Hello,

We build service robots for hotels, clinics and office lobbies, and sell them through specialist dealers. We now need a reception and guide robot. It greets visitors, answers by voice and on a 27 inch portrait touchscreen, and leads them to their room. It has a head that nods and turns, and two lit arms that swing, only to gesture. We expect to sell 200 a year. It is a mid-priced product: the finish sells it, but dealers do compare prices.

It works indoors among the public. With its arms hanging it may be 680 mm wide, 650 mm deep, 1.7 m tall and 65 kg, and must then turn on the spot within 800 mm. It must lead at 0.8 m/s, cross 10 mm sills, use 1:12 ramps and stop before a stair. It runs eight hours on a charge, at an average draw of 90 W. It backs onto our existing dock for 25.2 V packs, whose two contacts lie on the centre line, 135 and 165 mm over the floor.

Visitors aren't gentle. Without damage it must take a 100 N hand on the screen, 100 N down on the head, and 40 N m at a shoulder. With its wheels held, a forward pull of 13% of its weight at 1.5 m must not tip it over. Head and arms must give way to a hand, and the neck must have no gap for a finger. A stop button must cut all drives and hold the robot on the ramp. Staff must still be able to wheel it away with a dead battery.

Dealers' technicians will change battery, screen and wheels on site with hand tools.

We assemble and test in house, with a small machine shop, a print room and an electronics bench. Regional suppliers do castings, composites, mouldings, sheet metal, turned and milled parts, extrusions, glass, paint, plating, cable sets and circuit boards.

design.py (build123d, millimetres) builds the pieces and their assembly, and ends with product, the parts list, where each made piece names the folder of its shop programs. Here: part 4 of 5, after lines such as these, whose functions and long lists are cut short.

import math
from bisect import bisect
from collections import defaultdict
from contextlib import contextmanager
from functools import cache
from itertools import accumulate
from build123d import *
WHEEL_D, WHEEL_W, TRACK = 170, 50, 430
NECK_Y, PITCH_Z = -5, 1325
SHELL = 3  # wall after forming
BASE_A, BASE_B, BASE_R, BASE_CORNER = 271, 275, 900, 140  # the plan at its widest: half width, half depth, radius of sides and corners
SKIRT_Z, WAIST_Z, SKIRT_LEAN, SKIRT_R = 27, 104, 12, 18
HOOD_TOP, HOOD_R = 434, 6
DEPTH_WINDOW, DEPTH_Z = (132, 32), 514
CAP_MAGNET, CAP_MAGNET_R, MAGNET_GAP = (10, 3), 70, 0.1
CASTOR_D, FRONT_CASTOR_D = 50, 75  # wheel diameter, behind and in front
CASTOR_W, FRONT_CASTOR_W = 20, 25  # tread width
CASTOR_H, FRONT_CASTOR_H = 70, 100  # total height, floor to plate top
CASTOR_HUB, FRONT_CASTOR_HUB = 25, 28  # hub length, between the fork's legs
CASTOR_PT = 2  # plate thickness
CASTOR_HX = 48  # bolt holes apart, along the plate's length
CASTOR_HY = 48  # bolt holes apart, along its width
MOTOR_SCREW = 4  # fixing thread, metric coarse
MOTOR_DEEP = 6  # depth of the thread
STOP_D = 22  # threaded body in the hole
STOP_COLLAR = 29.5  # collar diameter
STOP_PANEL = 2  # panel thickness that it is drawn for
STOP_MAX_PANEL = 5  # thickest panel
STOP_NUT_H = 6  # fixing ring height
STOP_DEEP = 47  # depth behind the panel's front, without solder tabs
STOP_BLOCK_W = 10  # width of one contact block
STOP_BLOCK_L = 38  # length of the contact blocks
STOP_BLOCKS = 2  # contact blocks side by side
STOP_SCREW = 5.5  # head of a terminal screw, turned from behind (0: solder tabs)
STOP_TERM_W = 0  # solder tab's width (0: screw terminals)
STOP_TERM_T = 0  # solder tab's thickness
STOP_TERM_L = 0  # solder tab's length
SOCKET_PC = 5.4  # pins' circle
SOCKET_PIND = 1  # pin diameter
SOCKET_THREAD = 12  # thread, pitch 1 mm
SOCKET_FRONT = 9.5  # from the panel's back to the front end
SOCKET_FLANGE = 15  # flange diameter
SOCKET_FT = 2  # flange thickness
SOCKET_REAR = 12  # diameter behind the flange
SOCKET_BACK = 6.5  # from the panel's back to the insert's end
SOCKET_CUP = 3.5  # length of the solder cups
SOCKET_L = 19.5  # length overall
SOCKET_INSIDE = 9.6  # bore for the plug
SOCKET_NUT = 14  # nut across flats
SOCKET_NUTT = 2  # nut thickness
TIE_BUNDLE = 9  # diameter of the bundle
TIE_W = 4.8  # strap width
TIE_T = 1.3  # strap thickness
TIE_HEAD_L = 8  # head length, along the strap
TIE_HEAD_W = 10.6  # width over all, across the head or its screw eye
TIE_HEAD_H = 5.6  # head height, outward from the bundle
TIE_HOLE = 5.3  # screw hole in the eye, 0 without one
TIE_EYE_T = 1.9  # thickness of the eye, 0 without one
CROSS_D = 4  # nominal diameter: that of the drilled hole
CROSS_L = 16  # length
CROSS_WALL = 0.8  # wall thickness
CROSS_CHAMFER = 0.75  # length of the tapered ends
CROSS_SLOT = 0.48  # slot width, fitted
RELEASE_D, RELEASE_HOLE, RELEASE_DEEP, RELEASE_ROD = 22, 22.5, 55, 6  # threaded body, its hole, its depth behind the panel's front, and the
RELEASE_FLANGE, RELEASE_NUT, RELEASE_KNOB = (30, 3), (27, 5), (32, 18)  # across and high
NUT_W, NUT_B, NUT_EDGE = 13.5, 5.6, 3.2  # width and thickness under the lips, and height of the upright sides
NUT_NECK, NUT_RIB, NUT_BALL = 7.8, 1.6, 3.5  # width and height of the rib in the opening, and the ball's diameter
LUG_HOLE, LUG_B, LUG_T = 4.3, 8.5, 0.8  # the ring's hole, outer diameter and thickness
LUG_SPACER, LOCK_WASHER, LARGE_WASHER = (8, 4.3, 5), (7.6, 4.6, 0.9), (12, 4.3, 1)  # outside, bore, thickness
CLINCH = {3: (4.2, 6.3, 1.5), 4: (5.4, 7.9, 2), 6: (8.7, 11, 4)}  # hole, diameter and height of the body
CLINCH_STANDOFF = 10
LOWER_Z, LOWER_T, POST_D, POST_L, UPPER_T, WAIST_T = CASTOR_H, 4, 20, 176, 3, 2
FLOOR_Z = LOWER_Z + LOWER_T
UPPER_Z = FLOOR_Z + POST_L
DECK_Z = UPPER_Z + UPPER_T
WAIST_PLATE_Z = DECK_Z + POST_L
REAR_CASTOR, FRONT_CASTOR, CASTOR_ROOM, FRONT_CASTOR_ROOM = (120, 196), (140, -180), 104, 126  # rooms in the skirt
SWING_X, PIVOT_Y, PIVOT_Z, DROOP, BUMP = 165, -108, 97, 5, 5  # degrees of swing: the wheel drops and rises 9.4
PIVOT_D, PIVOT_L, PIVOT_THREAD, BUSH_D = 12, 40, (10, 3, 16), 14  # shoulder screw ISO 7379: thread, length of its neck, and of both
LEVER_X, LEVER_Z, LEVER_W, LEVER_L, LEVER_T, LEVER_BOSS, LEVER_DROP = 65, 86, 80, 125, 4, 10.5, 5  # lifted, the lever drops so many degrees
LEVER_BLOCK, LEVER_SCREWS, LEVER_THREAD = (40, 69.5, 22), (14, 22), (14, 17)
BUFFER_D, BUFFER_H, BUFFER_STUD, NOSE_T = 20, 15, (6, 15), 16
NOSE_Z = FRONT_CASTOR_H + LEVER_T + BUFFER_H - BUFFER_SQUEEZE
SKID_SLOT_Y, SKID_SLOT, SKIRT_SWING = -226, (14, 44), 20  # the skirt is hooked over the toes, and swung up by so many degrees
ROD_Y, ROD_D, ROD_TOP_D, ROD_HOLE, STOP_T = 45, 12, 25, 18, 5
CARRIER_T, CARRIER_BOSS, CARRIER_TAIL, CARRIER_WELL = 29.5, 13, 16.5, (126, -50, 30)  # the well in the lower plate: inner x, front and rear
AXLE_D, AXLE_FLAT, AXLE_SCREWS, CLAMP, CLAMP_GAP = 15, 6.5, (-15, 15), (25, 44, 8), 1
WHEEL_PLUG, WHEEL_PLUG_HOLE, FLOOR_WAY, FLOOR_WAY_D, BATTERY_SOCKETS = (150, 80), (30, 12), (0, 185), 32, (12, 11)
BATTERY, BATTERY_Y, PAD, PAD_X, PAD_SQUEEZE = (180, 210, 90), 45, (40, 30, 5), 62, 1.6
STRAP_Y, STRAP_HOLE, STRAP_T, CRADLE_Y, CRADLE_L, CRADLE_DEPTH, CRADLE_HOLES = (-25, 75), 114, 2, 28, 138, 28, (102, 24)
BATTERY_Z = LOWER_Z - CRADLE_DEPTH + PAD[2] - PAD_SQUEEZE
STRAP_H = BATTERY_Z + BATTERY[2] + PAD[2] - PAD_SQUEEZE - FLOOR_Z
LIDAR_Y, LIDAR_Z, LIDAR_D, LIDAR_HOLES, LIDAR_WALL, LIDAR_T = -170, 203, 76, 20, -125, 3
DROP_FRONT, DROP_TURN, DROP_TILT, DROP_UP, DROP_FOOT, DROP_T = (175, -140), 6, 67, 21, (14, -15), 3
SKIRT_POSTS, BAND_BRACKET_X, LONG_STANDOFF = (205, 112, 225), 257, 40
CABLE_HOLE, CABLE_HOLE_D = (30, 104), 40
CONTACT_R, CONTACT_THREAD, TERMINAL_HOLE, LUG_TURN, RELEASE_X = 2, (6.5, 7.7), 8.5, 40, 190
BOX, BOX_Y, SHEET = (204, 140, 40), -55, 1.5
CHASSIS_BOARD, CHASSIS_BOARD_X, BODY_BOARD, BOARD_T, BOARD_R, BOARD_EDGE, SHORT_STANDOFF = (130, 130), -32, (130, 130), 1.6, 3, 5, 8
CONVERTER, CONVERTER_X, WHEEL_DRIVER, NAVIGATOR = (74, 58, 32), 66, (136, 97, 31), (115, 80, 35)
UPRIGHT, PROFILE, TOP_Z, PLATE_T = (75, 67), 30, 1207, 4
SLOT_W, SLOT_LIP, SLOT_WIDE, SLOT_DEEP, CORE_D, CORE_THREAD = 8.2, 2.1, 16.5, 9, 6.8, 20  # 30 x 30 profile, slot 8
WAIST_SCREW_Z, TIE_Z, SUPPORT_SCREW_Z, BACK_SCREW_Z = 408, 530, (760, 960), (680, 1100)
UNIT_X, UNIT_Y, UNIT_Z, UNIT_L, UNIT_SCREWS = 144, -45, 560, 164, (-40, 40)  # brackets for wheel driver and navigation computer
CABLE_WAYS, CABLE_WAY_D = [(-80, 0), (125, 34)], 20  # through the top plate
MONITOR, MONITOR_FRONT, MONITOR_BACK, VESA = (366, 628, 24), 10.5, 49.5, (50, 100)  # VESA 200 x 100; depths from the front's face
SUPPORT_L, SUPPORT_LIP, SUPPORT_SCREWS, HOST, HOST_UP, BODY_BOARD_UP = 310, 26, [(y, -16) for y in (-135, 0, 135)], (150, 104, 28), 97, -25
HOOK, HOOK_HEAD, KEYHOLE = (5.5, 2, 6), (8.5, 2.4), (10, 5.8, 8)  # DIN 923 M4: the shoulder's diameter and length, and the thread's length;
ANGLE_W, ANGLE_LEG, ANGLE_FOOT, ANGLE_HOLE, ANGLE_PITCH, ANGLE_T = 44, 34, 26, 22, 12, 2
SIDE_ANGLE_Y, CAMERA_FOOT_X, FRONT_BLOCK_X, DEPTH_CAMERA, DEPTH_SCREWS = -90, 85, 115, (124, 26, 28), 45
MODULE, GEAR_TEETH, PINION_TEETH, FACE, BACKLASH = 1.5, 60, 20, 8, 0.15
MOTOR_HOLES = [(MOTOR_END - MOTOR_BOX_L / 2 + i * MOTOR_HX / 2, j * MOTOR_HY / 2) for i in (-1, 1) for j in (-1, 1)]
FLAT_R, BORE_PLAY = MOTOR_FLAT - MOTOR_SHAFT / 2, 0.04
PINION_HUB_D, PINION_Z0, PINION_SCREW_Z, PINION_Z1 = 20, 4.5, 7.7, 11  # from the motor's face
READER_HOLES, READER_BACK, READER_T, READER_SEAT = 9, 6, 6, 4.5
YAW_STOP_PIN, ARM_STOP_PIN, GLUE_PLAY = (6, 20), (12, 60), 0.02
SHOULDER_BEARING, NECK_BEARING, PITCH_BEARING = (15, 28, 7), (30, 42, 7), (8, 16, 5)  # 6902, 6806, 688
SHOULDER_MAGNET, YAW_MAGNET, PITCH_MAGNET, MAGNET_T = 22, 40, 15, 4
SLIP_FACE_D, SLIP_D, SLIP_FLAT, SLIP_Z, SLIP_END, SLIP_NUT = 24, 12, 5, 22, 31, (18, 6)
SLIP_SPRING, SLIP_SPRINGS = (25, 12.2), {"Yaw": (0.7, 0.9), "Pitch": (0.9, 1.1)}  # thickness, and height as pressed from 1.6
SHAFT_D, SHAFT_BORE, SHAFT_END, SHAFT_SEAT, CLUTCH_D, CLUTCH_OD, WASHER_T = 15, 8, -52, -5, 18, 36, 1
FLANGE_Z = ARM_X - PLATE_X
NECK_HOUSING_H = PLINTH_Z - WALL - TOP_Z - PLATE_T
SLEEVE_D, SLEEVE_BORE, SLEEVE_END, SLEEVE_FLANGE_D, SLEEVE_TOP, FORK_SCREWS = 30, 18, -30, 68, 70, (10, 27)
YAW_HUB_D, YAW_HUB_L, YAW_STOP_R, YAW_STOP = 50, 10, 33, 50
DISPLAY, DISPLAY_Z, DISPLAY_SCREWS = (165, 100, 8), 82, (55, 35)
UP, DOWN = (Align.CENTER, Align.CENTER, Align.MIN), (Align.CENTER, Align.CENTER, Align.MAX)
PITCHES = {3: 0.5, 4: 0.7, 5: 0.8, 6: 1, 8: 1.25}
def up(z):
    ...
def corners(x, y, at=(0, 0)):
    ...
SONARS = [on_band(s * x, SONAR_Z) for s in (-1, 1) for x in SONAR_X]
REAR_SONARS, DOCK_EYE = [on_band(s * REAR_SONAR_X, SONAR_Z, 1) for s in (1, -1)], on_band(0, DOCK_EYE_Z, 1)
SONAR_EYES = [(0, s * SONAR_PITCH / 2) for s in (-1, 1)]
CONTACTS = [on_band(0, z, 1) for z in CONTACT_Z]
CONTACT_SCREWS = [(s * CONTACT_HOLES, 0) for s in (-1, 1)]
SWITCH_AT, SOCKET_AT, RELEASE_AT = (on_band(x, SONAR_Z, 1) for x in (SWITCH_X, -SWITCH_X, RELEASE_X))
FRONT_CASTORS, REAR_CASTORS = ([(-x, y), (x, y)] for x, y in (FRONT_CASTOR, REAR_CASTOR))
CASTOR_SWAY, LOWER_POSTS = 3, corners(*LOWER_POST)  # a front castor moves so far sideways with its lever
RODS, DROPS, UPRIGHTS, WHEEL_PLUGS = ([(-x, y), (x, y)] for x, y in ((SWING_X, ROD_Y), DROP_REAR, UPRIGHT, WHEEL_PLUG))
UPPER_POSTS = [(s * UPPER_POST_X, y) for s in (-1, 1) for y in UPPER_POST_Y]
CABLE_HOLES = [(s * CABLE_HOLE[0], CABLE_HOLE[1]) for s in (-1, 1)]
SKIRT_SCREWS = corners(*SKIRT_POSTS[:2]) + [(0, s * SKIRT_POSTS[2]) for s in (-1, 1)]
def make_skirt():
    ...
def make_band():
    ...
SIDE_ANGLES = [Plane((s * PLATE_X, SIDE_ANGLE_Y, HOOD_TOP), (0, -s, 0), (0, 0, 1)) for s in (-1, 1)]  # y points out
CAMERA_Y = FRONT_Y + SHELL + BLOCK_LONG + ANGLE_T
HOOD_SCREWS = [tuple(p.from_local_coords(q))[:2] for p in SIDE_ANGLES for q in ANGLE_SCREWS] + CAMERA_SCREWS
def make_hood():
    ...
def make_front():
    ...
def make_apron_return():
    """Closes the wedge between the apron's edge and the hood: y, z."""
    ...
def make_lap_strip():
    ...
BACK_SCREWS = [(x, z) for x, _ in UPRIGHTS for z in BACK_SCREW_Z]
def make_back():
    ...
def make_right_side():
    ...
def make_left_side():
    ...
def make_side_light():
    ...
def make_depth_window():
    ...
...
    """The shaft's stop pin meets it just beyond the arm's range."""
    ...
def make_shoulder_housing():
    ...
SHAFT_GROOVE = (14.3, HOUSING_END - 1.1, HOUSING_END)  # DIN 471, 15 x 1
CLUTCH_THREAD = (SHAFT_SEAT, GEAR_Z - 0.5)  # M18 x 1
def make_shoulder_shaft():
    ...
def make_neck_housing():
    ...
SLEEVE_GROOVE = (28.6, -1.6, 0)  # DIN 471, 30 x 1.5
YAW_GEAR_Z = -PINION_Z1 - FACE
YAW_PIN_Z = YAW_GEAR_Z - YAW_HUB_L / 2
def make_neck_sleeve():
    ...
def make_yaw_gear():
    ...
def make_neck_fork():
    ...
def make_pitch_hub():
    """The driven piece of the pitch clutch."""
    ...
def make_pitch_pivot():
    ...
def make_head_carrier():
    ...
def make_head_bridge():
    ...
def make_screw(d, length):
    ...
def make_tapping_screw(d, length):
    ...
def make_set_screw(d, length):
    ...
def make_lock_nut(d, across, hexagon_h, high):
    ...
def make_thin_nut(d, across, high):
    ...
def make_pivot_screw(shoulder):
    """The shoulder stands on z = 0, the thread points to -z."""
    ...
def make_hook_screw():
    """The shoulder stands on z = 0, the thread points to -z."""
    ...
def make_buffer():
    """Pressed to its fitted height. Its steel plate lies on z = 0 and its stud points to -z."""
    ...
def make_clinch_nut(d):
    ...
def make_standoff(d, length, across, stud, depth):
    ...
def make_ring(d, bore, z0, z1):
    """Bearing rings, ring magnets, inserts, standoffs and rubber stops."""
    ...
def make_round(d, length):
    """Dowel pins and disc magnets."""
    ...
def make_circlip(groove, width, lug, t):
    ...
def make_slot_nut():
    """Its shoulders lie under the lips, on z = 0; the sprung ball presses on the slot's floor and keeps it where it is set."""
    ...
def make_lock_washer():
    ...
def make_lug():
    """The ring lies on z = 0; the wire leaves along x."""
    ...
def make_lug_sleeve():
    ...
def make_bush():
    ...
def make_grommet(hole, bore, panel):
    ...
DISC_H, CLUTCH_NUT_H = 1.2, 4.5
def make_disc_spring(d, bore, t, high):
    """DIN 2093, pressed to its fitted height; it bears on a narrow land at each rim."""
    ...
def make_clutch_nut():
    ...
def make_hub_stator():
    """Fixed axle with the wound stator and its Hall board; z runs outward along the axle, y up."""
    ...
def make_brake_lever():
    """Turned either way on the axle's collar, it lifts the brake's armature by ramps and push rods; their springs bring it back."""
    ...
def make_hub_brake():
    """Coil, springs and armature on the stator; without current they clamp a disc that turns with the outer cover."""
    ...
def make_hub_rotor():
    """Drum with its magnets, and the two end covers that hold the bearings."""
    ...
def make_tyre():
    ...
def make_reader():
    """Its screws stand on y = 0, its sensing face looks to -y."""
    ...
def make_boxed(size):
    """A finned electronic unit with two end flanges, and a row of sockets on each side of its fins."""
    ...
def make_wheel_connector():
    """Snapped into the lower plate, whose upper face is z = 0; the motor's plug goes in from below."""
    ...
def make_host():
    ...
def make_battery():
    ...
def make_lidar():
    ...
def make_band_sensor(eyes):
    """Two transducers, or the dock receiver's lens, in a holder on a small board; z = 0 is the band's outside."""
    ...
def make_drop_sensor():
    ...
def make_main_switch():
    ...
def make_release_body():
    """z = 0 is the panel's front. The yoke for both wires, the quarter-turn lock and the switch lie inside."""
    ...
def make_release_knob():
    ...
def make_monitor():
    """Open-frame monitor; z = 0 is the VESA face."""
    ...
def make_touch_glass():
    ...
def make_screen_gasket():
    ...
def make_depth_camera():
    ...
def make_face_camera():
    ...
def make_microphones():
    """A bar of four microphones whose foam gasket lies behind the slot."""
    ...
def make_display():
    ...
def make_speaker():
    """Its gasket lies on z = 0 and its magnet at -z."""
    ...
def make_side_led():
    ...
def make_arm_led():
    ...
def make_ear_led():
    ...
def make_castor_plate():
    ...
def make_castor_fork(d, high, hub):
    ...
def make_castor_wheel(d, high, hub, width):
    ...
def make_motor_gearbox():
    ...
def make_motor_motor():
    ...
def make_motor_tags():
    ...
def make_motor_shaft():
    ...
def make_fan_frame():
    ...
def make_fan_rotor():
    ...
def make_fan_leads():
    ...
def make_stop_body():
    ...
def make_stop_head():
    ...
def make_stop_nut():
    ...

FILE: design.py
def make_stop_contacts():
    top = -STOP_MAX_PANEL - STOP_NUT_H - 2
    with BuildPart() as contacts:
        with Locations((0, 0, top - 3)):
            Box(STOP_COLLAR, STOP_COLLAR, 6)  # coupling on the body's end
        fillet(contacts.edges().filter_by(Axis.Z), 2)
        with Locations((0, 0, (top - 6 - STOP_DEEP) / 2)):
            with GridLocations(STOP_BLOCK_W, 0, STOP_BLOCKS, 1):
                Box(STOP_BLOCK_W - 0.3, STOP_BLOCK_L, STOP_DEEP + top - 6)
        if STOP_SCREW:
            with GridLocations(STOP_BLOCK_W, STOP_BLOCK_L, STOP_BLOCKS, 2):
                with Locations((0, 0, 8 - STOP_DEEP)):
                    Box(4.5, 12, 4.5, mode=Mode.SUBTRACT)  # the wire goes in at the block's end
            with GridLocations(STOP_BLOCK_W, STOP_BLOCK_L - 10, STOP_BLOCKS, 2):
                with Locations((0, 0, -STOP_DEEP)):
                    Cylinder(STOP_SCREW / 2 + 0.5, 6, mode=Mode.SUBTRACT)
                with Locations((0, 0, 2.2 - STOP_DEEP)):
                    Cylinder(STOP_SCREW / 2, 2.4)  # terminal screw, sunk
                with Locations((0, 0, 1 - STOP_DEEP)):
                    Box(STOP_SCREW, 1, 1.6, mode=Mode.SUBTRACT)
        else:
            with Locations((0, 0, -STOP_DEEP - STOP_TERM_L / 2)):
                with GridLocations(STOP_BLOCK_W, STOP_BLOCK_L - 1.6 * STOP_TERM_W, STOP_BLOCKS, 2):
                    Box(STOP_TERM_W, STOP_TERM_T, STOP_TERM_L)
    return contacts.part


def make_socket_shell():
    with BuildPart() as shell:
        with BuildSketch(Plane.XY.offset(-SOCKET_BACK)):
            Circle(SOCKET_REAR / 2)
        extrude(amount=SOCKET_BACK)
        with BuildSketch(Plane.XY.offset(-SOCKET_FT)):
            Circle(SOCKET_FLANGE / 2)
        extrude(amount=SOCKET_FT)
        with BuildSketch():
            Circle(SOCKET_THREAD / 2)
        extrude(amount=SOCKET_FRONT)
        chamfer(shell.faces().sort_by(Axis.Z)[-1].edges(), 0.4)
        Cylinder(SOCKET_INSIDE / 2, 3 * SOCKET_L, mode=Mode.SUBTRACT)
        Cylinder(SOCKET_INSIDE / 2 + 0.5, SOCKET_FT, align=DOWN, mode=Mode.SUBTRACT)  # holds the insulator's rim
        with Locations((0, SOCKET_INSIDE / 2, 0)):  # the slot for the plug's key
            Box(2.2, 1.2, SOCKET_FRONT + 1, align=(Align.CENTER, Align.CENTER, Align.MIN), mode=Mode.SUBTRACT)
    return shell.part


def make_socket_insert():
    """The insulator with its two pins, which end in solder cups."""
    with BuildPart() as insert:
        with Locations((0, 0, -SOCKET_BACK)):
            Cylinder(SOCKET_INSIDE / 2, SOCKET_BACK + 1, align=UP)
        Cylinder(SOCKET_INSIDE / 2 + 0.5, SOCKET_FT, align=DOWN)
        with Locations((0, 0, -SOCKET_BACK - SOCKET_CUP)), GridLocations(SOCKET_PC, 0, 2, 1):
            Cylinder(SOCKET_PIND / 2, SOCKET_L - 2, align=UP)
    return insert.part


def make_socket_nut():
    with BuildPart() as nut:
        with BuildSketch(Plane.XY.offset(2)):
            RegularPolygon(SOCKET_NUT / 2, 6, major_radius=False)
            Circle(SOCKET_THREAD / 2 + 0.04, mode=Mode.SUBTRACT)
        extrude(amount=SOCKET_NUTT)
    return nut.part


def make_cable_tie():
    r = TIE_BUNDLE / 2
    with BuildPart() as tie:
        with Locations((-r - TIE_T / 2, 0, -r - TIE_HEAD_H / 2)):
            Box(TIE_HEAD_L, TIE_HEAD_W, TIE_HEAD_H)
            fillet(tie.edges().filter_by(Axis.Z), TIE_HEAD_L / 5)
            fillet(tie.faces().sort_by(Axis.Z)[0].edges(), TIE_T / 3)
            Box(TIE_T * 2, TIE_W + 0.6, TIE_HEAD_H, mode=Mode.SUBTRACT)  # the slot for the tail
            Box(TIE_T, TIE_W, TIE_HEAD_H)  # the tail, cut flush
        with BuildSketch(Plane.XZ):  # the strap leaves the head sideways and comes back down into it
            Circle(r + TIE_T)
            with Locations((-(r + TIE_T) / 2, -(r + TIE_T) / 2)):
                Rectangle(r + TIE_T, r + TIE_T)
            Circle(r, mode=Mode.SUBTRACT)
            with Locations((-r / 2, -r / 2)):
                Rectangle(r, r, mode=Mode.SUBTRACT)
        extrude(amount=TIE_W / 2, both=True)
        if TIE_HOLE:  # the screw eye below the head, its back flush with the head's side, so that the tail runs along the wall
            with BuildSketch(Plane((-r - TIE_T / 2 - TIE_HEAD_L / 2, 0, -r - TIE_HEAD_H - TIE_HOLE), (0, 1, 0), (1, 0, 0))):
                Circle(TIE_HOLE)
                with Locations((0, TIE_HOLE / 2 + 0.5)):
                    Rectangle(1.4 * TIE_HOLE, TIE_HOLE + 1)
                Circle(TIE_HOLE / 2, mode=Mode.SUBTRACT)
            extrude(amount=TIE_EYE_T)
    return tie.part


def make_cross_pin():
    with BuildPart() as pin:
        with Locations((0, 0, -CROSS_L / 2)):
            Cylinder(CROSS_D / 2, CROSS_L)
            chamfer(pin.edges().filter_by(GeomType.CIRCLE), CROSS_CHAMFER, 0.5 * CROSS_WALL)
            Cylinder(CROSS_D / 2 - CROSS_WALL, CROSS_L, mode=Mode.SUBTRACT)
        with Locations((0, -CROSS_D / 2, -CROSS_L / 2)):
            Box(CROSS_SLOT, CROSS_D, CROSS_L, mode=Mode.SUBTRACT)
    return pin.part


# ======================================================================== list of pieces
def made(make, material, finish, **more):
    return (make,), {"folder": make.__name__.removeprefix("make_"), "material": material, "finish": finish, **more}


def bought(make, name, finish=None, material=None, grams=None, **more):
    entry = {"bought": name, "finish": finish, "material": material, "grams": grams, **more}
    return make if isinstance(make, tuple) else (make,), {key: value for key, value in entry.items() if value is not None}


def thread(d, z0, z1, points=((0, 0),), male=False, pitch=None):
    return [{"male": male, "d": d, "pitch": pitch or PITCHES[d], "from": [*p, z0], "to": [*p, z1]} for p in points]


def bearing(piece, name, sizes, split_at, **more):
    (bore, d, width), (inner, outer) = sizes, split_at
    return {f"{piece} inner": bought((make_ring, inner, bore, 0, width), name, **more), f"{piece} outer": bought((make_ring, d, outer, 0, width), name, **more)}


def gear_motor(piece, name):
    return {f"{piece} box": bought(make_motor_gearbox, name, "zinc", "zinc alloy", 230, threads=thread(MOTOR_SCREW, 0, -MOTOR_DEEP, MOTOR_HOLES)),
            f"{piece} can": bought(make_motor_motor, name, "nickel", "steel", 160),
            f"{piece} tags": bought(make_motor_tags, name, "brass", "brass", 0.2),
            f"{piece} shaft": bought(make_motor_shaft, name, "steel", "steel", 18.7)}


def standoff(d, length, across, stud, depth, grams):
    return bought((make_standoff, d, length, across, stud, depth), f"male-female hexagon standoff M{d} x {length} + {stud}, {across} across flats, brass", "brass", "brass", grams,
                  threads=thread(d, 0, -stud, male=True) + thread(d, length, length - depth))


def castor(piece, name, d, high, hub, width, fork_grams, wheel_grams):
    return {f"{piece} plate": bought(make_castor_plate, name, ZINC, "steel", 86),
            f"{piece} fork": bought((make_castor_fork, d, high, hub), name, ZINC, "steel", fork_grams),
            f"{piece} wheel": bought((make_castor_wheel, d, high, hub, width), name, "grey rubber", "PP", wheel_grams)}


def pivot_screw(shoulder, grams):
    return bought((make_pivot_screw, shoulder), f"shoulder screw {PIVOT_D} x {shoulder}, M10, ISO 7379, 12.9", "blackened steel", "alloy steel 12.9", grams,
                  threads=thread(PIVOT_THREAD[0], -PIVOT_THREAD[1], -PIVOT_THREAD[2], male=True, pitch=1.5))


def dowel(d, length, grams):
    return bought((make_round, d, length), f"hardened dowel pin {d} m6 x {length}, steel, ISO 8734", "ground steel", "hardened steel, 60 HRC", grams)


def magnet(d, bore):
    return bought((make_ring, d, bore + 0.05, 0, MAGNET_T), f"ring magnet {d} x {bore} x {MAGNET_T}, magnetised across, neodymium", "nickel", "neodymium", round(0.0235 * (d * d - bore * bore), 1))


WHITE, SILVER, GREY, BLACK, OPAL = "#f4f3ee paint", "#b9bcc2 paint", "#8c8d8f paint", "black plastic", "#7f8cff plastic"
PLATE, GALVANISED, ALUMINIUM, ZINC = "structural steel S355", "galvanised steel DX51D", "aluminium 6061-T6", "zinc steel"
HUB_NAME = "hub motor 170 x 50, 24 V 150 W, 5 N m, with 1024-line encoder and spring-applied brake 4 N m, 8 W, with hand release lever"
RELEASE_NAME, LUG_NAME = "twist-lock pull control for two Bowden cables, 22 mm, 15 mm travel, with switch, 1 NC 2 A", "crimp ring terminal M4, blue, 1.5-2.5 mm2"
STOP_NAME, SOCKET_NAME = "emergency stop button 22 mm, 40 mm head, twist release, 2 NC", "GX12 charging socket with two pins, 125 V 5 A"
MONITOR_NAME, FAN_NAME = "27 inch open-frame touch monitor 1920 x 1080, 12 V 30 W", "axial fan 80 x 80 x 25, 12 V, 64 m3/h"
SCREWS = [(3, 6), (3, 8), (3, 10), (4, 6), (4, 8), (4, 10), (4, 12), (5, 10), (5, 25), (6, 10), (6, 16), (6, 20), (8, 20)]

PIECES = {
    "Skirt": made(make_skirt, "ABS", GREY),
    "Sensor band": made(make_band, "ABS", WHITE),
    "Hood": made(make_hood, "ABS", WHITE),
    "Torso front": made(make_front, "ABS", WHITE),
    "Torso back": made(make_back, "ABS", WHITE),
    "Right side cover": made(make_right_side, "ABS", SILVER),
    "Left side cover": made(make_left_side, "ABS", SILVER),
    "Apron return": made(make_apron_return, "ABS", WHITE),
    "Lap strip": made(make_lap_strip, "ABS", "white plastic"),
    "Side diffuser": made(make_side_light, "acrylic", OPAL),
    "Depth window": made(make_depth_window, "acrylic", BLACK),
    "Hatch": made(make_hatch, "ABS", "#f4f3ee plastic"),
    "Long block": made(make_long_block, "ABS", "white plastic"),
    "Hatch block": made(make_hatch_block, "ABS", "white plastic"),
    "Back block": made(make_back_block, "ABS", "white plastic"),
    "Wedge block": made(make_wedge_block, "ABS", "white plastic"),
    "Saddle": made(make_saddle, "ABS", SILVER),
    "Neck collar": made(make_collar, "ABS", SILVER),
    "Chin": made(make_chin, "ABS", WHITE),
    "Visor": made(make_visor, "PC", "#08090c plastic"),
    "Crown": made(make_crown, "ABS", WHITE),
    "Head cap": made(make_cap, "ABS", SILVER),
    "Ear diffuser": made(make_ear_light, "PC", OPAL),
    "Ear cap": made(make_ear_cap, "ABS", SILVER),
    "Arm inner shell": made(make_arm_inner, "ABS", WHITE),
    "Arm outer shell": made(make_arm_outer, "ABS", WHITE),
    "Arm plate": made(make_arm_plate, ALUMINIUM, "aluminium"),
    "Arm diffuser": made(make_arm_light, "acrylic", OPAL),
    "Lower plate": made(make_lower_plate, PLATE, ZINC),
    "Upper plate": made(make_upper_plate, PLATE, ZINC),
    "Post": made(make_post, ALUMINIUM, "aluminium"),
    "Guide rod": made(make_guide_rod, ALUMINIUM, "aluminium"),
    "Wheel carrier": made(make_wheel_carrier, ALUMINIUM, "aluminium"),
    "Axle clamp": made(make_axle_clamp, PLATE, ZINC),
    "Pivot bracket": made(make_pivot_bracket, PLATE, ZINC),
    "Castor lever": made(make_castor_lever, PLATE, ZINC),
    "Lever block": made(make_lever_block, ALUMINIUM, "aluminium"),
    "Angle": made(make_angle, GALVANISED, ZINC),
    "Band bracket": made(make_band_bracket, GALVANISED, ZINC),
    "Battery strap": made(make_battery_strap, GALVANISED, ZINC),
    "Battery cradle": made(make_battery_cradle, GALVANISED, ZINC),
    "Battery pad": made(make_battery_pad, "foam", "black rubber"),
    "Lidar bracket": made(make_lidar_bracket, PLATE, ZINC),
    "Drop bracket": made(make_drop_bracket, PLATE, ZINC),
    "Control box": made(make_control_box, GALVANISED, ZINC),
    "Charging contact": made(make_contact_bar, "brass C360", "nickel"),
    "Chassis board": made(make_chassis_board, "FR4", "green plastic"),
    "Body board": made(make_body_board, "FR4", "green plastic"),
    "Upright": made(make_upright, "aluminium 6063-T6", "aluminium"),

    "Waist plate": made(make_waist_plate, GALVANISED, ZINC),
    "Unit bracket": made(make_unit_bracket, GALVANISED, ZINC),
    "Camera bracket": made(make_camera_bracket, GALVANISED, ZINC),
    "Screen support": made(make_screen_support, GALVANISED, ZINC),
    "Screen cheek": made(make_screen_cheek, GALVANISED, ZINC),
    "Top plate": made(make_top_plate, PLATE, ZINC),
    "Pinion": made(make_pinion, "brass C360", "brass"),
    "Yaw pinion": made(make_yaw_pinion, "brass C360", "brass"),
    "Slip hub": made(make_slip_hub, "free-cutting steel 11SMnPb30", "blackened steel", threads=thread(SLIP_D, *SLIP_THREAD, male=True, pitch=1)),
    "Slip washer": made(make_slip_washer, "stainless steel 304", "stainless steel"),
    "Shoulder gear": made(make_shoulder_gear, "acetal (POM)", "white plastic"),
    "Friction washer": made(make_friction_washer, "stainless steel 304", "stainless steel"),
    "Shoulder plate": made(make_shoulder_plate, PLATE, ZINC),
    "Stop post": made(make_stop_post, "free-cutting steel 11SMnPb30", "blackened steel"),
    "Shoulder housing": made(make_shoulder_housing, ALUMINIUM, "aluminium"),
    "Shoulder shaft": made(make_shoulder_shaft, "steel C45", "blackened steel", threads=thread(CLUTCH_D, *CLUTCH_THREAD, male=True, pitch=1)),
    "Neck housing": made(make_neck_housing, ALUMINIUM, "aluminium"),
    "Neck sleeve": made(make_neck_sleeve, ALUMINIUM, "aluminium"),
    "Yaw gear": made(make_yaw_gear, ALUMINIUM, "aluminium"),
    "Neck fork": made(make_neck_fork, PLATE, ZINC),
    "Pitch hub": made(make_pitch_hub, "brass C360", "brass"),
    "Pitch pivot": made(make_pitch_pivot, ALUMINIUM, "aluminium"),
    "Head carrier": made(make_head_carrier, "aluminium 5052-H32", "aluminium"),
    "Head bridge": made(make_head_bridge, "aluminium 5052-H32", "aluminium"),
    "Left anti-tip skid": made(make_left_skid, PLATE, GREY),
    "Right anti-tip skid": made(make_right_skid, PLATE, GREY),

    **castor("Castor", "swivel castor, top plate 60 x 60, 50 x 20 rubber, 40 kg", CASTOR_D, CASTOR_H, CASTOR_HUB, CASTOR_W, 93, 33),
    **castor("Front castor", "apparatus swivel castor, short trail, top plate 60 x 60, 75 x 25 rubber, 60 kg", FRONT_CASTOR_D, FRONT_CASTOR_H, FRONT_CASTOR_HUB, FRONT_CASTOR_W, 125, 92),
    "Hub motor stator": bought(make_hub_stator, HUB_NAME, "steel", "steel", 1380),
    "Hub motor brake": bought(make_hub_brake, HUB_NAME, "blackened steel", "steel", 360),
    "Hub motor release": bought(make_brake_lever, HUB_NAME, ZINC, "steel", 15),
    "Hub motor rotor": bought(make_hub_rotor, HUB_NAME, "aluminium", "aluminium", 1200),
    "Hub motor tyre": bought(make_tyre, HUB_NAME, "black rubber", "rubber", 400),
    "Wheel connector": bought(make_wheel_connector, "snap-in panel connector, keyed, 3 pins of 20 A and 10 of 2 A", BLACK, "PA6", 14),
    "Release body": bought(make_release_body, RELEASE_NAME, "zinc", "zinc alloy", 85, threads=thread(RELEASE_D, -15, -0.5, male=True, pitch=1.5)),
    "Release knob": bought(make_release_knob, RELEASE_NAME, "yellow plastic", "PA6", 18),
    "Release nut": bought((make_thin_nut, RELEASE_D, *RELEASE_NUT), RELEASE_NAME, "nickel", "brass", 10, threads=thread(RELEASE_D, 0, RELEASE_NUT[1], pitch=1.5)),
    "Pivot screw": pivot_screw(PIVOT_L, 57.9),
    "Lever screw": pivot_screw(LEVER_W, 93.5),
    "Nose buffer": bought(make_buffer, "rubber buffer 20 x 15, domed, 60 Shore A, on a steel plate with stud M6 x 15", "black rubber", "rubber NBR", 11, threads=thread(BUFFER_STUD[0], 0, -BUFFER_STUD[1], male=True)),
    "Guide bush": bought(make_bush, "flanged plain bush 12 x 14 x 15, flange 20, plastic", "#c9b458 plastic", "PA6", 1.1),
    "Bump stop": bought((make_ring, ROD_TOP_D, ROD_D - 0.5, 0, STOP_T), "rubber buffer ring 25 x 11.5 x 5", "black rubber", "rubber NBR", 2.4),
    "Grommet": bought((make_grommet, CABLE_HOLE_D, 32, UPPER_T), "rubber grommet 40 x 32, 3 mm panel", "black rubber", "rubber EPDM", 5),
    "Top grommet": bought((make_grommet, CABLE_WAY_D, 16, PLATE_T), "rubber grommet 20 x 16, 4 mm panel", "black rubber", "rubber EPDM", 2),
    "Floor grommet": bought((make_grommet, FLOOR_WAY_D, 27, LOWER_T), "rubber grommet 32 x 27, 4 mm panel", "black rubber", "rubber EPDM", 4),
    "Battery": bought(make_battery, "lithium-ion battery pack 25.2 V 35 Ah, 30 A, in a case, with protection board, thermistor and one-way charging port", "#2858a8 plastic", "PC", 4600),
    "Lidar": bought(make_lidar, "360 degree lidar, 25 m, 5 V 2.5 W", BLACK, "ABS", 190, threads=thread(3, 0, 6, corners(LIDAR_HOLES, LIDAR_HOLES))),
    "Sonar": bought((make_band_sensor, SONAR_EYES), "ultrasonic range sensor, two transducers in a holder, 5 V 0.1 W", BLACK, "ABS", 9),
    "Dock receiver": bought((make_band_sensor, [(0, 0)]), "infrared receiver for the dock's beacon, in a holder, 5 V 0.05 W", BLACK, "ABS", 7),
    "Drop sensor": bought(make_drop_sensor, "infrared time-of-flight range sensor, 2 degree beam, 4 m, 100 Hz, 5 V 0.15 W", BLACK, "ABS", 4),
    "Main switch": bought(make_main_switch, "round rocker switch, hole 23, on-off, 16 A 250 V AC, 10 A 30 V DC", BLACK, "PA6", 8.5),
    "Charging socket": bought(make_socket_shell, SOCKET_NAME, "nickel", "zinc alloy", 5.2, threads=thread(SOCKET_THREAD, 0, SOCKET_FRONT, male=True, pitch=1)),
    "Charging socket contacts": bought(make_socket_insert, SOCKET_NAME, BLACK, "phenolic", 0.8),
    "Charging socket nut": bought(make_socket_nut, SOCKET_NAME, "nickel", "brass", 1, threads=thread(SOCKET_THREAD, 2, 2 + SOCKET_NUTT, pitch=1)),
    "Terminal spacer": bought((make_ring, *LUG_SPACER[:2], 0, LUG_SPACER[2]), "round spacer M4 x 5, bore 4.3, outside 8, nickel-plated brass", "nickel", "brass", 1.5),
    "Ring terminal": bought(make_lug, LUG_NAME, "tin", "copper, tinned", 0.74),
    "Ring terminal sleeve": bought(make_lug_sleeve, LUG_NAME, "blue plastic", "pvc", 0.09),
    "Spring washer": bought(make_lock_washer, "spring lock washer M4, DIN 127 B, 4.1 x 7.6 x 0.9", ZINC, "zinc steel", 0.19),
    "Large washer": bought((make_ring, *LARGE_WASHER[:2], 0, LARGE_WASHER[2]), "large or penny washer ISO7093 M4, 12 x 1, zinc steel", ZINC, "mild steel", 0.77),
    "Converter": bought((make_boxed, CONVERTER), "DC-DC converter 24 V to 12 V, 15 A", "aluminium", "aluminium", 280),
    "Wheel driver": bought((make_boxed, WHEEL_DRIVER), "two-channel brushless servo driver 24 V, 2 x 15 A, serial", "blackened steel", "aluminium", 430),
    "Navigation computer": bought((make_boxed, NAVIGATOR), "navigation computer with inertial sensor, 12 V 10 W", "aluminium", "aluminium", 380),
    "Host computer": bought(make_host, "Android host board with heat sink and audio amplifier, 12 V 10 W", "green plastic", "FR4", 230),
    "Monitor": bought(make_monitor, MONITOR_NAME, "blackened steel", "steel", 3700, threads=thread(4, 0, 9, corners(*VESA))),
    "Touch glass": bought(make_touch_glass, MONITOR_NAME, "#14306e plastic", "glass", 1130),
    "Hook screw": bought(make_hook_screw, "slotted pan head screw with shoulder DIN 923 M4 x 2, steel", ZINC, "steel", 1.8, threads=thread(4, 0, -HOOK[2], male=True)),
    "Screen gasket": bought(make_screen_gasket, "self-adhesive foam tape 6 x 0.8", "black rubber", "foam", 2),
    "Depth camera": bought(make_depth_camera, "depth camera, USB 5 V 2.4 W", BLACK, "ABS", 130, threads=thread(3, 0, 6, [(s * DEPTH_SCREWS, 0) for s in (-1, 1)])),
    "Face camera": bought(make_face_camera, "camera module 2 megapixels, USB 5 V 0.8 W", BLACK, "FR4", 2),
    "Microphone array": bought(make_microphones, "linear array of four microphones with gasket, USB 5 V 1 W", BLACK, "ABS", 28),
    "Eye display": bought(make_display, "7 inch display module 1024 x 600, 5 V 3 W", "#14306e plastic", "glass", 190, threads=thread(3, 0, 5.5, corners(*DISPLAY_SCREWS))),
    "Speaker": bought(make_speaker, "rear-mounted loudspeaker with foam gasket, 66 x 66 x 36, 4 ohm 5 W", "blackened steel", "steel", 138),
    "Fan frame": bought(make_fan_frame, FAN_NAME, BLACK, "PBT-GF30", 43.5),
    "Fan rotor": bought(make_fan_rotor, FAN_NAME, "dark grey plastic", "PBT-GF30", 30),
    "Fan leads": bought(make_fan_leads, FAN_NAME, "red plastic", "copper wire in pvc", 0.2),
    "Stop button body": bought(make_stop_body, STOP_NAME, "yellow plastic", "PA6", 14, threads=thread(STOP_D, -13, -0.5, male=True, pitch=1.5)),
    "Stop button head": bought(make_stop_head, STOP_NAME, "red plastic", "PA6", 14),
    "Stop button nut": bought(make_stop_nut, STOP_NAME, "grey plastic", "PA6", 4, threads=thread(STOP_D, -STOP_PANEL - STOP_NUT_H, -STOP_PANEL, pitch=1.5)),
    "Stop button contacts": bought(make_stop_contacts, STOP_NAME, "grey plastic", "PA6", 28),
    "Side LED strip": bought(make_side_led, "blue LED strip 8 mm, self-adhesive, 12 V 2.9 W", "#3050ff plastic", "PET", 9),
    "Arm LED strip": bought(make_arm_led, "blue LED strip 8 mm, self-adhesive, 12 V 1.4 W", "#3050ff plastic", "PET", 4),
    "Ear LED ring": bought(make_ear_led, "blue LED ring 69 x 54, 12 V 0.7 W", "#3050ff plastic", "FR4", 4),
    **gear_motor("Gear motor", "worm gear motor 12 V 30 rpm, 1.8 N m, 58 x 40, shaft 8 mm"),
    **gear_motor("Pitch motor", "worm gear motor 12 V 10 rpm, 3.5 N m, 58 x 40, shaft 8 mm"),
    "Angle reader": bought(make_reader, "off-axis magnetic angle sensor, absolute, 5 V, analogue output, with lead and plug", BLACK, "PBT-GF30", 3),
    "Shoulder magnet": magnet(SHOULDER_MAGNET, SHAFT_D),
    "Yaw magnet": magnet(YAW_MAGNET, SLEEVE_D),
    "Pitch magnet": magnet(PITCH_MAGNET, 10),
    **bearing("Shoulder bearing", "BEARING 6902", SHOULDER_BEARING, (19.2, 19.7)),
    **bearing("Pitch bearing", "BEARING 688", PITCH_BEARING, (10.6, 11)),
    **bearing("Neck bearing", "thin section bearing 30 x 42 x 7, radial, 2.9 kN", NECK_BEARING, (34.2, 34.7), finish="steel", material="bearing steel 100Cr6", grams=12),
    "Shoulder circlip": bought((make_circlip, SHAFT_GROOVE[0], 2.2, 3.6, 1), "shaft circlip DIN 471 15 x 1, groove 14.3 x 1.1", "blackened steel", "spring steel", 0.7, flexible=True),
    "Neck circlip": bought((make_circlip, SLEEVE_GROOVE[0], 3.5, 5, 1.5), "shaft circlip DIN 471 30 x 1.5, groove 28.6 x 1.6", "blackened steel", "spring steel", 3.3, flexible=True),
    "Disc spring": bought((make_disc_spring, 35.5, 18.3, 0.9, DISC_H), "disc spring DIN 2093 C, 35.5 x 18.3 x 0.9, 830 N", "blackened steel", "spring steel", 5.1),
    "Yaw disc spring": bought((make_disc_spring, *SLIP_SPRING, *SLIP_SPRINGS["Yaw"]), "Belleville washer 25 x 12.2 x 0.7, DIN 2093 C, 600 N", "blackened steel", "spring steel", 2.1),
    "Pitch disc spring": bought((make_disc_spring, *SLIP_SPRING, *SLIP_SPRINGS["Pitch"]), "Belleville washer 25 x 12.2 x 0.9, DIN 2093 B, 862 N", "blackened steel", "spring steel", 2.6),
    "Slip nut": bought((make_thin_nut, SLIP_D, *SLIP_NUT), "ISO4035 M12x1"),
    "Clutch nut": bought(make_clutch_nut, "self-locking slotted round nut M18x1, 26 wide, 4.5 thick, steel", ZINC, "steel", 9, threads=thread(CLUTCH_D, 0, CLUTCH_NUT_H, pitch=1)),
    "Slot nut": bought(make_slot_nut, "T-slot nut for profile 30, slot 8, M5, with sprung ball, steel", ZINC, "steel", 11.5, threads=thread(5, NUT_RIB, -NUT_B)),
    "Long standoff": standoff(4, LONG_STANDOFF, 7, 8, 10, 14.4),
    "Short standoff": standoff(3, SHORT_STANDOFF, 5.5, 6, 6, 1.7),
    "Yaw stop pin": dowel(*YAW_STOP_PIN, 4.4),
    "Arm stop pin": dowel(*ARM_STOP_PIN, 53),
    "Cross pin": bought(make_cross_pin, "slotted spring pin ISO 8752 4 x 16, heavy duty, 11.24 kN", "spring steel", "spring steel", 0.93),
    "Cap magnet": bought((make_round, *CAP_MAGNET), "MAGNET 10x3"),
    "Cable tie": bought(make_cable_tie, "nylon cable tie 4.8 x 200 with an M5 eye, closed to 9 mm", "white plastic", "PA6", 1.5),
    "Insert": bought((make_ring, 5, 4, -6, 0), "INSERT M4x6"),
    "Clinch standoff": bought((make_ring, CLINCH[3][0], 3, 0, CLINCH_STANDOFF), f"STANDOFF M3x{CLINCH_STANDOFF}"),
    **{f"Clinch nut M{d}": bought((make_clinch_nut, d), f"CLINCH M{d}") for d in CLINCH},
    **{f"Lock nut M{d}": bought((make_lock_nut, d, *sizes), f"ISO10511 M{d}") for d, *sizes in ((3, 5.5, 2.4, 4), (4, 7, 3.2, 5), (10, 16, 8.4, 11.4))},
    **{f"Screw M{d}x{n}": bought((make_screw, d, n), f"ISO7380 M{d}x{n}") for d, n in SCREWS},
    "Set screw M4x6": bought((make_set_screw, 4, 6), "ISO4026 M4x6"),
    **{f"Tapping screw {d}x{n}": bought((make_tapping_screw, d, n), f"TAPPING {d}x{n}") for d, n in ((2.9, 13), (5.5, 9.5))},
}


# ======================================================================== where each copy goes, in the order of assembly
places, bodies, joins, benches = defaultdict(list), defaultdict(list, chassis=[]), [], [[]]
X, Y, Z = Vector(1, 0, 0), Vector(0, 1, 0), Vector(0, 0, 1)
OVER = Rot(0, 180, 0)
SIDES = {"left": -1, "right": 1}  # as seen from the front
NECK = Pos(0, NECK_Y, TOP_Z + PLATE_T)
HEAD = Pos(0, NECK_Y, PITCH_Z)
SOCKET = SOCKET_AT.offset(-SHELL - 0.05).location
LUGS = [plane.location * Rot(0, 0, LUG_TURN + 180) * Rot(180, 0, 0) * up(LUG_SPACER[2]) for plane in CONTACTS]
TIES = [Plane((s * (UPRIGHT[0] - TIE_BUNDLE / 2 - TIE_HEAD_H - TIE_HOLE), UPRIGHT_FRONT - (TIE_BUNDLE + TIE_T + TIE_HEAD_L) / 2, TIE_Z), -Y, -s * X).location for s in (-1, 1)]


def spots(frame, points, z=0, turn=Location()):
    return [frame * Pos(*p, z) * turn for p in points]


def out_of(frame):
    return Plane(frame).z_dir


def numbers(vector):
    return [round(v, 4) for v in vector]


def place(piece, frame, body="chassis", **join):
    """One more copy; press=, glue= or snap= names the copy that it is joined to."""
    places[piece].append(frame)
    name = f"{piece}-{len(places[piece])}"
    bodies[body].append(name)
    joins.extend([name, other, kind] for kind, other in join.items())
    return name


def step(names, way, travel, **more):
    benches[-1].append({"put": names, "from": numbers(way), "travel": travel, **more})
    return names


def step_along(names, *moves):
    benches[-1].append({"put": names, "path": [numbers(move) for move in moves]})


def put(piece, frame, way=None, travel=60, body="chassis", **join):
    """One copy in a step of its own. It comes from its own +z, unless a way is given."""
    return step([place(piece, frame, body, **join)], way or out_of(frame), travel)[0]


def put_all(piece, frames, way=None, travel=60, body="chassis", **join):
    return step([place(piece, frame, body, **join) for frame in frames], way or out_of(frames[0]), travel)


def screws(size, frames, body="chassis"):
    put_all(f"Screw {size}", frames, travel=int(size.partition("x")[2]) + 4, body=body)


def put_bearing(joint, frame, way, fixed, moving, travel=30):
    """Gives the inner and the outer ring."""
    return step([place(f"{joint} bearing inner", frame, moving), place(f"{joint} bearing outer", frame, fixed)], way, travel)


def press_bearing(joint, frame, way, shaft, moving, travel=30, fixed="chassis"):
    """The press bears on the inner ring; the outer one only slides into its housing."""
    joins.append([put_bearing(joint, frame, way, fixed, moving, travel)[0], shaft, "press"])


def put_block(piece, frame, cover, way=None):
    """A block with its insert, bonded into a cover."""
    with group(f"{piece} {len(places[piece]) + 1}", way or out_of(frame), 50):
        put("Insert", frame, travel=10, press=put(piece, frame, glue=cover))


def put_reader(frame, magnet_d, size, body="chassis"):
    put("Angle reader", frame * Pos(0, reader_holes(magnet_d)[0][1]), travel=20, body=body)
    screws(size, spots(frame, reader_holes(magnet_d), READER_SEAT), body)


def place_motor(piece, frame, body, shaft, shaft_body):
    return [place(f"{piece} {part}", frame, body) for part in ("box", "can", "tags")] + [place(f"{piece} shaft", shaft, shaft_body)]


def put_on_motor(piece, shaft, body):
    hub = put(piece, shaft, travel=40, body=body)
    put("Set screw M4x6", shaft * Pos(FLAT_R + 6, 0, PINION_SCREW_Z) * Rot(0, 90, 0), travel=12, body=body)
    return hub


def put_pinion_drive(motor, piece, body):
    """A gear motor behind a plate; the pinion is half a tooth on, to mesh. Gives the shaft's frame, and the piece on it."""
    shaft, way = motor * Rot(0, 0, 180 / PINION_TEETH), out_of(motor)
    step(place_motor("Gear motor", motor, "chassis", shaft, body), -way, 40)
    screws("M4x8", spots(motor, MOTOR_HOLES, PLATE_T))
    return shaft, put_on_motor(piece, shaft, body)


def close_clutch(axis, shaft, hub, body):
    top = shaft * up(SLIP_Z + WASHER_T + SLIP_SPRINGS[axis][1])
    put("Slip washer", shaft * up(SLIP_Z), travel=15, body=body)
    put(f"{axis} disc spring", top * OVER, out_of(shaft), 15, body)
    put("Slip nut", top, travel=15, body=body, glue=hub)  # set to the slipping torque, and secured with thread locker


@contextmanager
def group(name, way, travel):
    """What is built on the bench first, and then goes in as one. With a second move in place of the travel, it goes in along both."""
    benches.append([])
    yield
    steps = benches.pop()
    benches[-1].append({"group": name, "steps": steps})
    (step_along if isinstance(travel, Vector) else step)([f"@{name}"], way, travel)


def axle(s):
    return Pos(s * SWING_X, 0, WHEEL_D / 2)


def hub_frame(s):
    return Plane((s * TRACK / 2, 0, WHEEL_D / 2), (0, s, 0), (s, 0, 0)).location


def put_castor(piece, k, at, high, body="chassis"):
    frame = Pos(*at, high) * Rot(0, 0, -90)
    step([place(f"{piece} plate", frame, body), place(f"{piece} fork", frame, f"castor {k}"), place(f"{piece} wheel", frame, f"castor wheel {k}")], -Z, 110)
    for s in (-1, 1):  # the screws come up beside the axle bolt's ends
        seats = spots(Pos(*at, high), [(s * CASTOR_HX / 2, i * CASTOR_HY / 2) for i in (-1, 1)], -CASTOR_PT, OVER)
        step_along([place("Screw M6x10", seat, body) for seat in seats], -14 * Z, 3 * s * X, -100 * Z)


def build_lever(side, s):
    lever, at = f"{side} lever", (s * LEVER_X, FRONT_CASTOR[1])
    frame, pivot = Pos(*at, LEVER_Z) * Rot(0, 0, 90 - 90 * s), Plane((*at, LEVER_Z), X, Y).location
    with group(f"{side} lever block", Z, 60):
        block = put("Lever block", Pos(*at, FLOOR_Z))
        for face in (pivot, pivot * OVER):
            put("Guide bush", face * up(LEVER_BLOCK[1] / 2), travel=20, press=block)
        with group(f"{side} castor lever", Z, 40):
            channel = put("Castor lever", frame, body=lever)
            put_all("Clinch nut M6", spots(frame, LEVER_HOLES, FRONT_CASTOR_H + LEVER_T - LEVER_Z), travel=10, body=lever, press=channel)
        put("Lever screw", pivot * up(-LEVER_W / 2), travel=110, body=lever)
        put("Lock nut M10", pivot * OVER * up(LEVER_W / 2), travel=20, body=lever)
    screws("M6x16", spots(Pos(*at, LOWER_Z), corners(*LEVER_SCREWS), turn=OVER))


def build_swing_arm(side, s):
    arm, foot, rod = f"{side} carrier", Pos(s * SWING_X, PIVOT_Y, FLOOR_Z), Pos(s * SWING_X, ROD_Y, FLOOR_Z)
    pivot = Plane((s * SWING_X, PIVOT_Y, PIVOT_Z), Y, s * X).location
    with group(f"{side} suspension", Z, 200):
        put("Pivot bracket", foot)
        with group(f"{side} swing arm", Z, 60):
            carrier = put("Wheel carrier", axle(s), body=arm)
            for face in (pivot, pivot * OVER):
                put("Guide bush", face * up(CARRIER_T / 2), travel=20, body=arm, press=carrier)
            put("Nose buffer", Pos(s * SWING_X, FRONT_CASTOR[1], NOSE_Z) * OVER, travel=20, body=arm)
        put("Pivot screw", pivot * up(-PIVOT_L / 2), travel=70)
        put("Lock nut M10", pivot * OVER * up(PIVOT_L / 2), travel=20)
        with group(f"{side} guide rod", Z, 60):
            guide = put("Guide rod", rod)
            put("Bump stop", rod * up(ROD_STEP - STOP_T), -Z, 60, press=guide)
        put("Bump stop", rod, -Z, 20, press=guide)
    screws("M6x10", spots(foot, PIVOT_FEET, -LOWER_T, OVER))
    screws("M6x16", [rod * up(-LOWER_T) * OVER])


def build_wheel(side, s):
    arm, wheel = f"{side} carrier", f"{side} wheel"
    step([place(f"Hub motor {part}", hub_frame(s), body) for part, body in (("stator", arm), ("brake", arm), ("release", f"{side} brake lever"), ("rotor", wheel), ("tyre", wheel))], -Z, 180)
    put("Axle clamp", axle(s) * up(-AXLE_FLAT), -Z, 40, arm)
    screws("M6x20", spots(axle(s), [(0, y) for y in AXLE_SCREWS], -AXLE_FLAT - CLAMP[2], OVER), arm)


def put_drop_sensor(frame):
    put("Drop sensor", frame, travel=20)
    screws("M3x6", spots(frame, DROP_SCREWS, 2))


def build_band():
    with group("sensor band", Z, 260):
        band = put("Sensor band", Location())
        for plane in SONARS + REAR_SONARS:
            put("Sonar", plane.location, -plane.z_dir, 30, glue=band)
        put("Dock receiver", DOCK_EYE.location, -DOCK_EYE.z_dir, 30, glue=band)
        for plane, lug in zip(CONTACTS, LUGS):
            put("Charging contact", plane.location)
            washers = spots(plane.location, CONTACT_SCREWS, -SHELL - 0.7, OVER)
            put_all("Large washer", washers, travel=10)
            screws("M4x10", [frame * up(LARGE_WASHER[2]) for frame in washers])
            put("Terminal spacer", lug * up(-LUG_SPACER[2]), travel=10)  # it passes the band with play, and bears on the bar
            step([place(piece, lug) for piece in ("Ring terminal", "Ring terminal sleeve")], out_of(lug), 10)
            put("Spring washer", lug * up(LUG_T), travel=10)
            screws("M4x12", [lug * up(LUG_T + LOCK_WASHER[2])])
        step([place("Release body", RELEASE_AT.location), place("Release knob", RELEASE_AT.location, "brake release")], RELEASE_AT.z_dir, 70)
        put("Release nut", RELEASE_AT.location * up(-SHELL - 0.7) * OVER, travel=60)
        put("Main switch", SWITCH_AT.location, snap=band)
        step([place(piece, SOCKET) for piece in ("Charging socket", "Charging socket contacts")], -SOCKET_AT.z_dir, 30)
        put("Charging socket nut", SOCKET_AT.location * up(-2), travel=10)
        for k, seat in enumerate(BAND_SEATS, 1):
            with group(f"band foot {k}", -seat.y_dir, 30):
                put("Band bracket", seat.location, glue=band)
                put("Long standoff", seat.location * Pos(*BAND_FOOT) * OVER)
                put("Lock nut M4", seat.location * Pos(*BAND_FOOT, ANGLE_T), travel=10)
    screws("M4x10", spots(up(LOWER_Z), BAND_POSTS, turn=OVER))


def put_board(piece, frame, size):
    put(piece, frame)
    screws("M3x6", spots(frame, board_holes(size), BOARD_T))


def put_pads(z, y, on, way):
    put_all("Battery pad", spots(up(z), [(s * PAD_X, y) for s in (-1, 1)]), way, 20, glue=on)

def build_underside():
    """With the skirt off, battery, lidar, wheels and castors each come out downward; battery and wheels are unplugged under the plate."""
    for side, s in SIDES.items():
        build_wheel(side, s)
    with group("battery", -Z, 120):
        cradle = put("Battery cradle", Pos(0, CRADLE_Y, LOWER_Z) * OVER)
        for y in STRAP_Y:
            put_pads(LOWER_Z - CRADLE_DEPTH, y, cradle, Z)
        put("Battery", Pos(0, BATTERY_Y, BATTERY_Z))
    screws("M4x6", spots(up(LOWER_Z - STRAP_T), CRADLE_SCREWS, turn=OVER))
    with group("lidar", -Z, 200):
        put("Lidar bracket", up(LOWER_Z - LIDAR_T))
        put("Lidar", Pos(0, LIDAR_Y, LIDAR_Z))
        screws("M3x8", spots(Pos(0, LIDAR_Y, LIDAR_Z), corners(LIDAR_HOLES, LIDAR_HOLES), -LIDAR_T, OVER))
    screws("M4x8", spots(up(LOWER_Z - LIDAR_T), LIDAR_FEET, turn=OVER))
    put_all("Long standoff", spots(up(LOWER_Z), SKIRT_SCREWS, turn=OVER))
    step([place("Skirt", Location())], -Z.rotate(Axis.X, -SKIRT_SWING), 120, turn={"at": [0, -BASE_B, WAIST_Z], "axis": [-1, 0, 0], "angle": SKIRT_SWING})
    screws("M4x10", spots(up(SKIRT_Z), SKIRT_SCREWS, turn=OVER))


def build_base():
    floor, under, deck = up(FLOOR_Z), up(LOWER_Z), up(DECK_Z)
    plate = put("Lower plate", under)
    put_all("Clinch nut M6", spots(floor, CASTOR_SCREWS), travel=10, press=plate)
    for k, ((side, s), front, rear) in enumerate(zip(SIDES.items(), FRONT_CASTORS, REAR_CASTORS), 1):
        build_lever(side, s)
        put_castor("Front castor", k, front, FRONT_CASTOR_H, f"{side} lever")
        put_castor("Castor", k + 2, rear, CASTOR_H)
        put(f"{side.title()} anti-tip skid", Location(), -Z, 80)
        screws("M4x12", spots(floor, SKID_SCREWS[s]))
    for frame in spots(floor, DROPS):
        put_drop_sensor(frame)
    put_all("Wheel connector", spots(floor, WHEEL_PLUGS), travel=20, snap=plate)
    put("Floor grommet", under * Pos(*FLOOR_WAY), travel=20, snap=plate)
    put_all("Post", spots(floor, LOWER_POSTS))
    screws("M6x16", spots(under, LOWER_POSTS, turn=OVER))
    for k, y in enumerate(STRAP_Y, 1):
        with group(f"battery strap {k}", Z, 200):
            put_pads(FLOOR_Z + STRAP_H - PAD[2], y, put("Battery strap", Pos(0, y, FLOOR_Z)), -Z)
    screws("M4x6", spots(floor, STRAP_SCREWS, STRAP_T))
    for side, s in SIDES.items():
        build_swing_arm(side, s)
    build_band()
    with group("upper plate", Z, 60):
        upper = put("Upper plate", up(UPPER_Z))
        put_all("Clinch nut M4", spots(up(UPPER_Z), CONVERTER_SCREWS, turn=OVER), travel=10, press=upper)
        put_all("Grommet", spots(up(UPPER_Z), CABLE_HOLES), travel=20, snap=upper)
        put_all("Upright", spots(deck, UPRIGHTS))
        screws("M8x20", spots(up(UPPER_Z), UPRIGHTS, turn=OVER))
        put_all("Post", spots(deck, UPPER_POSTS))
        screws("M6x16", spots(up(UPPER_Z), UPPER_POSTS, turn=OVER))
    screws("M6x16", spots(deck, LOWER_POSTS + RODS))
    for seat in DROP_SEATS:
        put("Drop bracket", seat.location)
        screws("M3x6", spots(seat.location, DROP_FEET, DROP_T))
        put_drop_sensor(seat.location * DROP_EYE)
    put("Control box", Pos(0, BOX_Y, DECK_Z))  # fuses, board and converter lie under the waist plate's window, and are reached with the back cover off
    board = Pos(CHASSIS_BOARD_X, BOX_Y, DECK_Z + SHEET)
    put_all("Short standoff", spots(board, board_holes(CHASSIS_BOARD)))
    put_board("Chassis board", board * up(SHORT_STANDOFF), CHASSIS_BOARD)
    put("Converter", CONVERTER_AT.location)
    screws("M4x10", spots(CONVERTER_AT.location, lugs(CONVERTER), 2))
    build_underside()


def in_slot(x, z, way):
    """On the face of an upright, over its slot."""
    return Plane(Vector(x, UPRIGHT[1], z) + way * (PROFILE / 2), Z, way).location


def build_frame():
    waist, ties = ([in_slot(x, z, -Y) for x, _ in UPRIGHTS] for z in (WAIST_SCREW_Z, TIE_Z))
    flanks = [[in_slot(s * UPRIGHT[0], z, s * X) for z in (*(UNIT_Z + u for u in UNIT_SCREWS), *SUPPORT_SCREW_Z)] for s in (-1, 1)]
    for frame in waist + ties + sum(flanks, []) + [in_slot(x, z, Y) for x, z in BACK_SCREWS]:
        put("Slot nut", frame * up(-SLOT_LIP), Z, TOP_Z + 10 - round(frame.position.Z))
    with group("waist plate", Z, 60):
        put_all("Clinch nut M4", spots(up(WAIST_PLATE_Z), HOOD_SCREWS, turn=OVER), travel=10, press=put("Waist plate", up(WAIST_PLATE_Z)))
    screws("M6x16", spots(up(WAIST_PLATE_Z), UPPER_POSTS, WAIST_T))
    screws("M5x10", [frame * up(WAIST_T) for frame in waist])
    put("Hood", Location(), travel=1000)
    put_all("Cable tie", TIES, -Y, 20)
    screws("M5x10", [frame * up(TIE_EYE_T) for frame in ties])
    put_all("Angle", [plane.location for plane in SIDE_ANGLES])
    with group("depth camera", Z, 60):
        camera = Plane((0, CAMERA_Y - ANGLE_T, DEPTH_Z), X, -Y).location
        put("Camera bracket", Pos(0, CAMERA_Y, HOOD_TOP))
        put("Depth camera", camera)
        screws("M3x6", spots(camera, [(s * DEPTH_SCREWS, 0) for s in (-1, 1)], -ANGLE_T, OVER))
    screws("M4x10", spots(up(HOOD_TOP), HOOD_SCREWS, ANGLE_T))
    with group("screen support", -Y, 260):
        cheeks = {s: SUPPORT.location * Plane.YZ.offset(s * (UPRIGHT_SIDE + SHEET / 2)).location for s in (-1, 1)}
        support = put("Screen support", SUPPORT.location)
        put_all("Clinch standoff", spots(TRAY.location, TRAY_HOLES, -SHEET), -TRAY.z_dir, 14, press=support)
        for s, cheek in cheeks.items():
            put_all("Clinch nut M3", spots(cheek, SUPPORT_SCREWS, -1.5 * s * SHEET, Rot(0, 90 + 90 * s, 0)), travel=6, press=support)
        put_board("Host computer", TRAY.location * Pos(0, HOST_UP, TRAY_RISE), HOST)
        put_board("Body board", TRAY.location * Pos(0, BODY_BOARD_UP, TRAY_RISE), BODY_BOARD)
        for s, cheek in cheeks.items():
            put("Screen cheek", cheek * up(-SHEET / 2), s * X)
            screws("M3x6", spots(cheek, SUPPORT_SCREWS, s * SHEET / 2, Rot(0, 90 - 90 * s, 0)))
    for piece, (plane, size), s in zip(("Wheel driver", "Navigation computer"), BOXED[1:], (1, -1)):
        with group(f"{piece} bracket", s * X, 60):
            put_all("Clinch nut M4", spots(plane.location, lugs(size), -SHEET, OVER), travel=10, press=put("Unit bracket", plane.location))
        put(piece, plane.location)  # its screws and sockets face the back cover
        screws("M4x8", spots(plane.location, lugs(size), 2))
    for flank in flanks:
        screws("M5x10", [frame * up(SHEET) for frame in flank])


def build_yaw():
    shaft, hub = put_pinion_drive(NECK * YAW_MOTOR.location, "Slip hub", "yaw pinion")
    put("Yaw pinion", shaft, travel=30, body="yaw pinion")
    close_clutch("Yaw", shaft, hub, "yaw pinion")
    put("Neck housing", NECK)
    screws("M4x12", spots(NECK, NECK_HOLES, -PLATE_T, OVER))
    with group("neck sleeve", Z, 110):
        sleeve = put("Neck sleeve", NECK, body="neck")
        press_bearing("Neck", NECK * up(NECK_HOUSING_H - NECK_BEARING[2]), -Z, sleeve, "neck", 100)
    press_bearing("Neck", NECK, -Z, sleeve, "neck", 45)
    put("Neck circlip", NECK * OVER, travel=40, body="neck", snap=sleeve)
    put("Yaw magnet", NECK * up(-PLATE_T - 2) * OVER, travel=40, body="neck", glue=sleeve)
    put_reader(NECK * up(-PLATE_T) * OVER, YAW_MAGNET, "M3x8")
    with group("yaw gear", -Z, 40):
        gear = put("Yaw gear", NECK * up(YAW_GEAR_Z), body="neck")
        put("Yaw stop pin", NECK * Pos(0, -YAW_STOP_R, -YAW_STOP_PIN[1] - 0.5), travel=22, body="neck", glue=gear)
    for s in (-1, 1):
        pin = put("Cross pin", NECK * Pos(s * YAW_HUB_D / 2, 0, YAW_PIN_Z) * Rot(0, s * 90, 0), travel=17, body="neck", press=gear)
        joins.append([pin, sleeve, "press"])


def shoulder(s):
    return arm_plane(s).location * up(-FLANGE_Z)
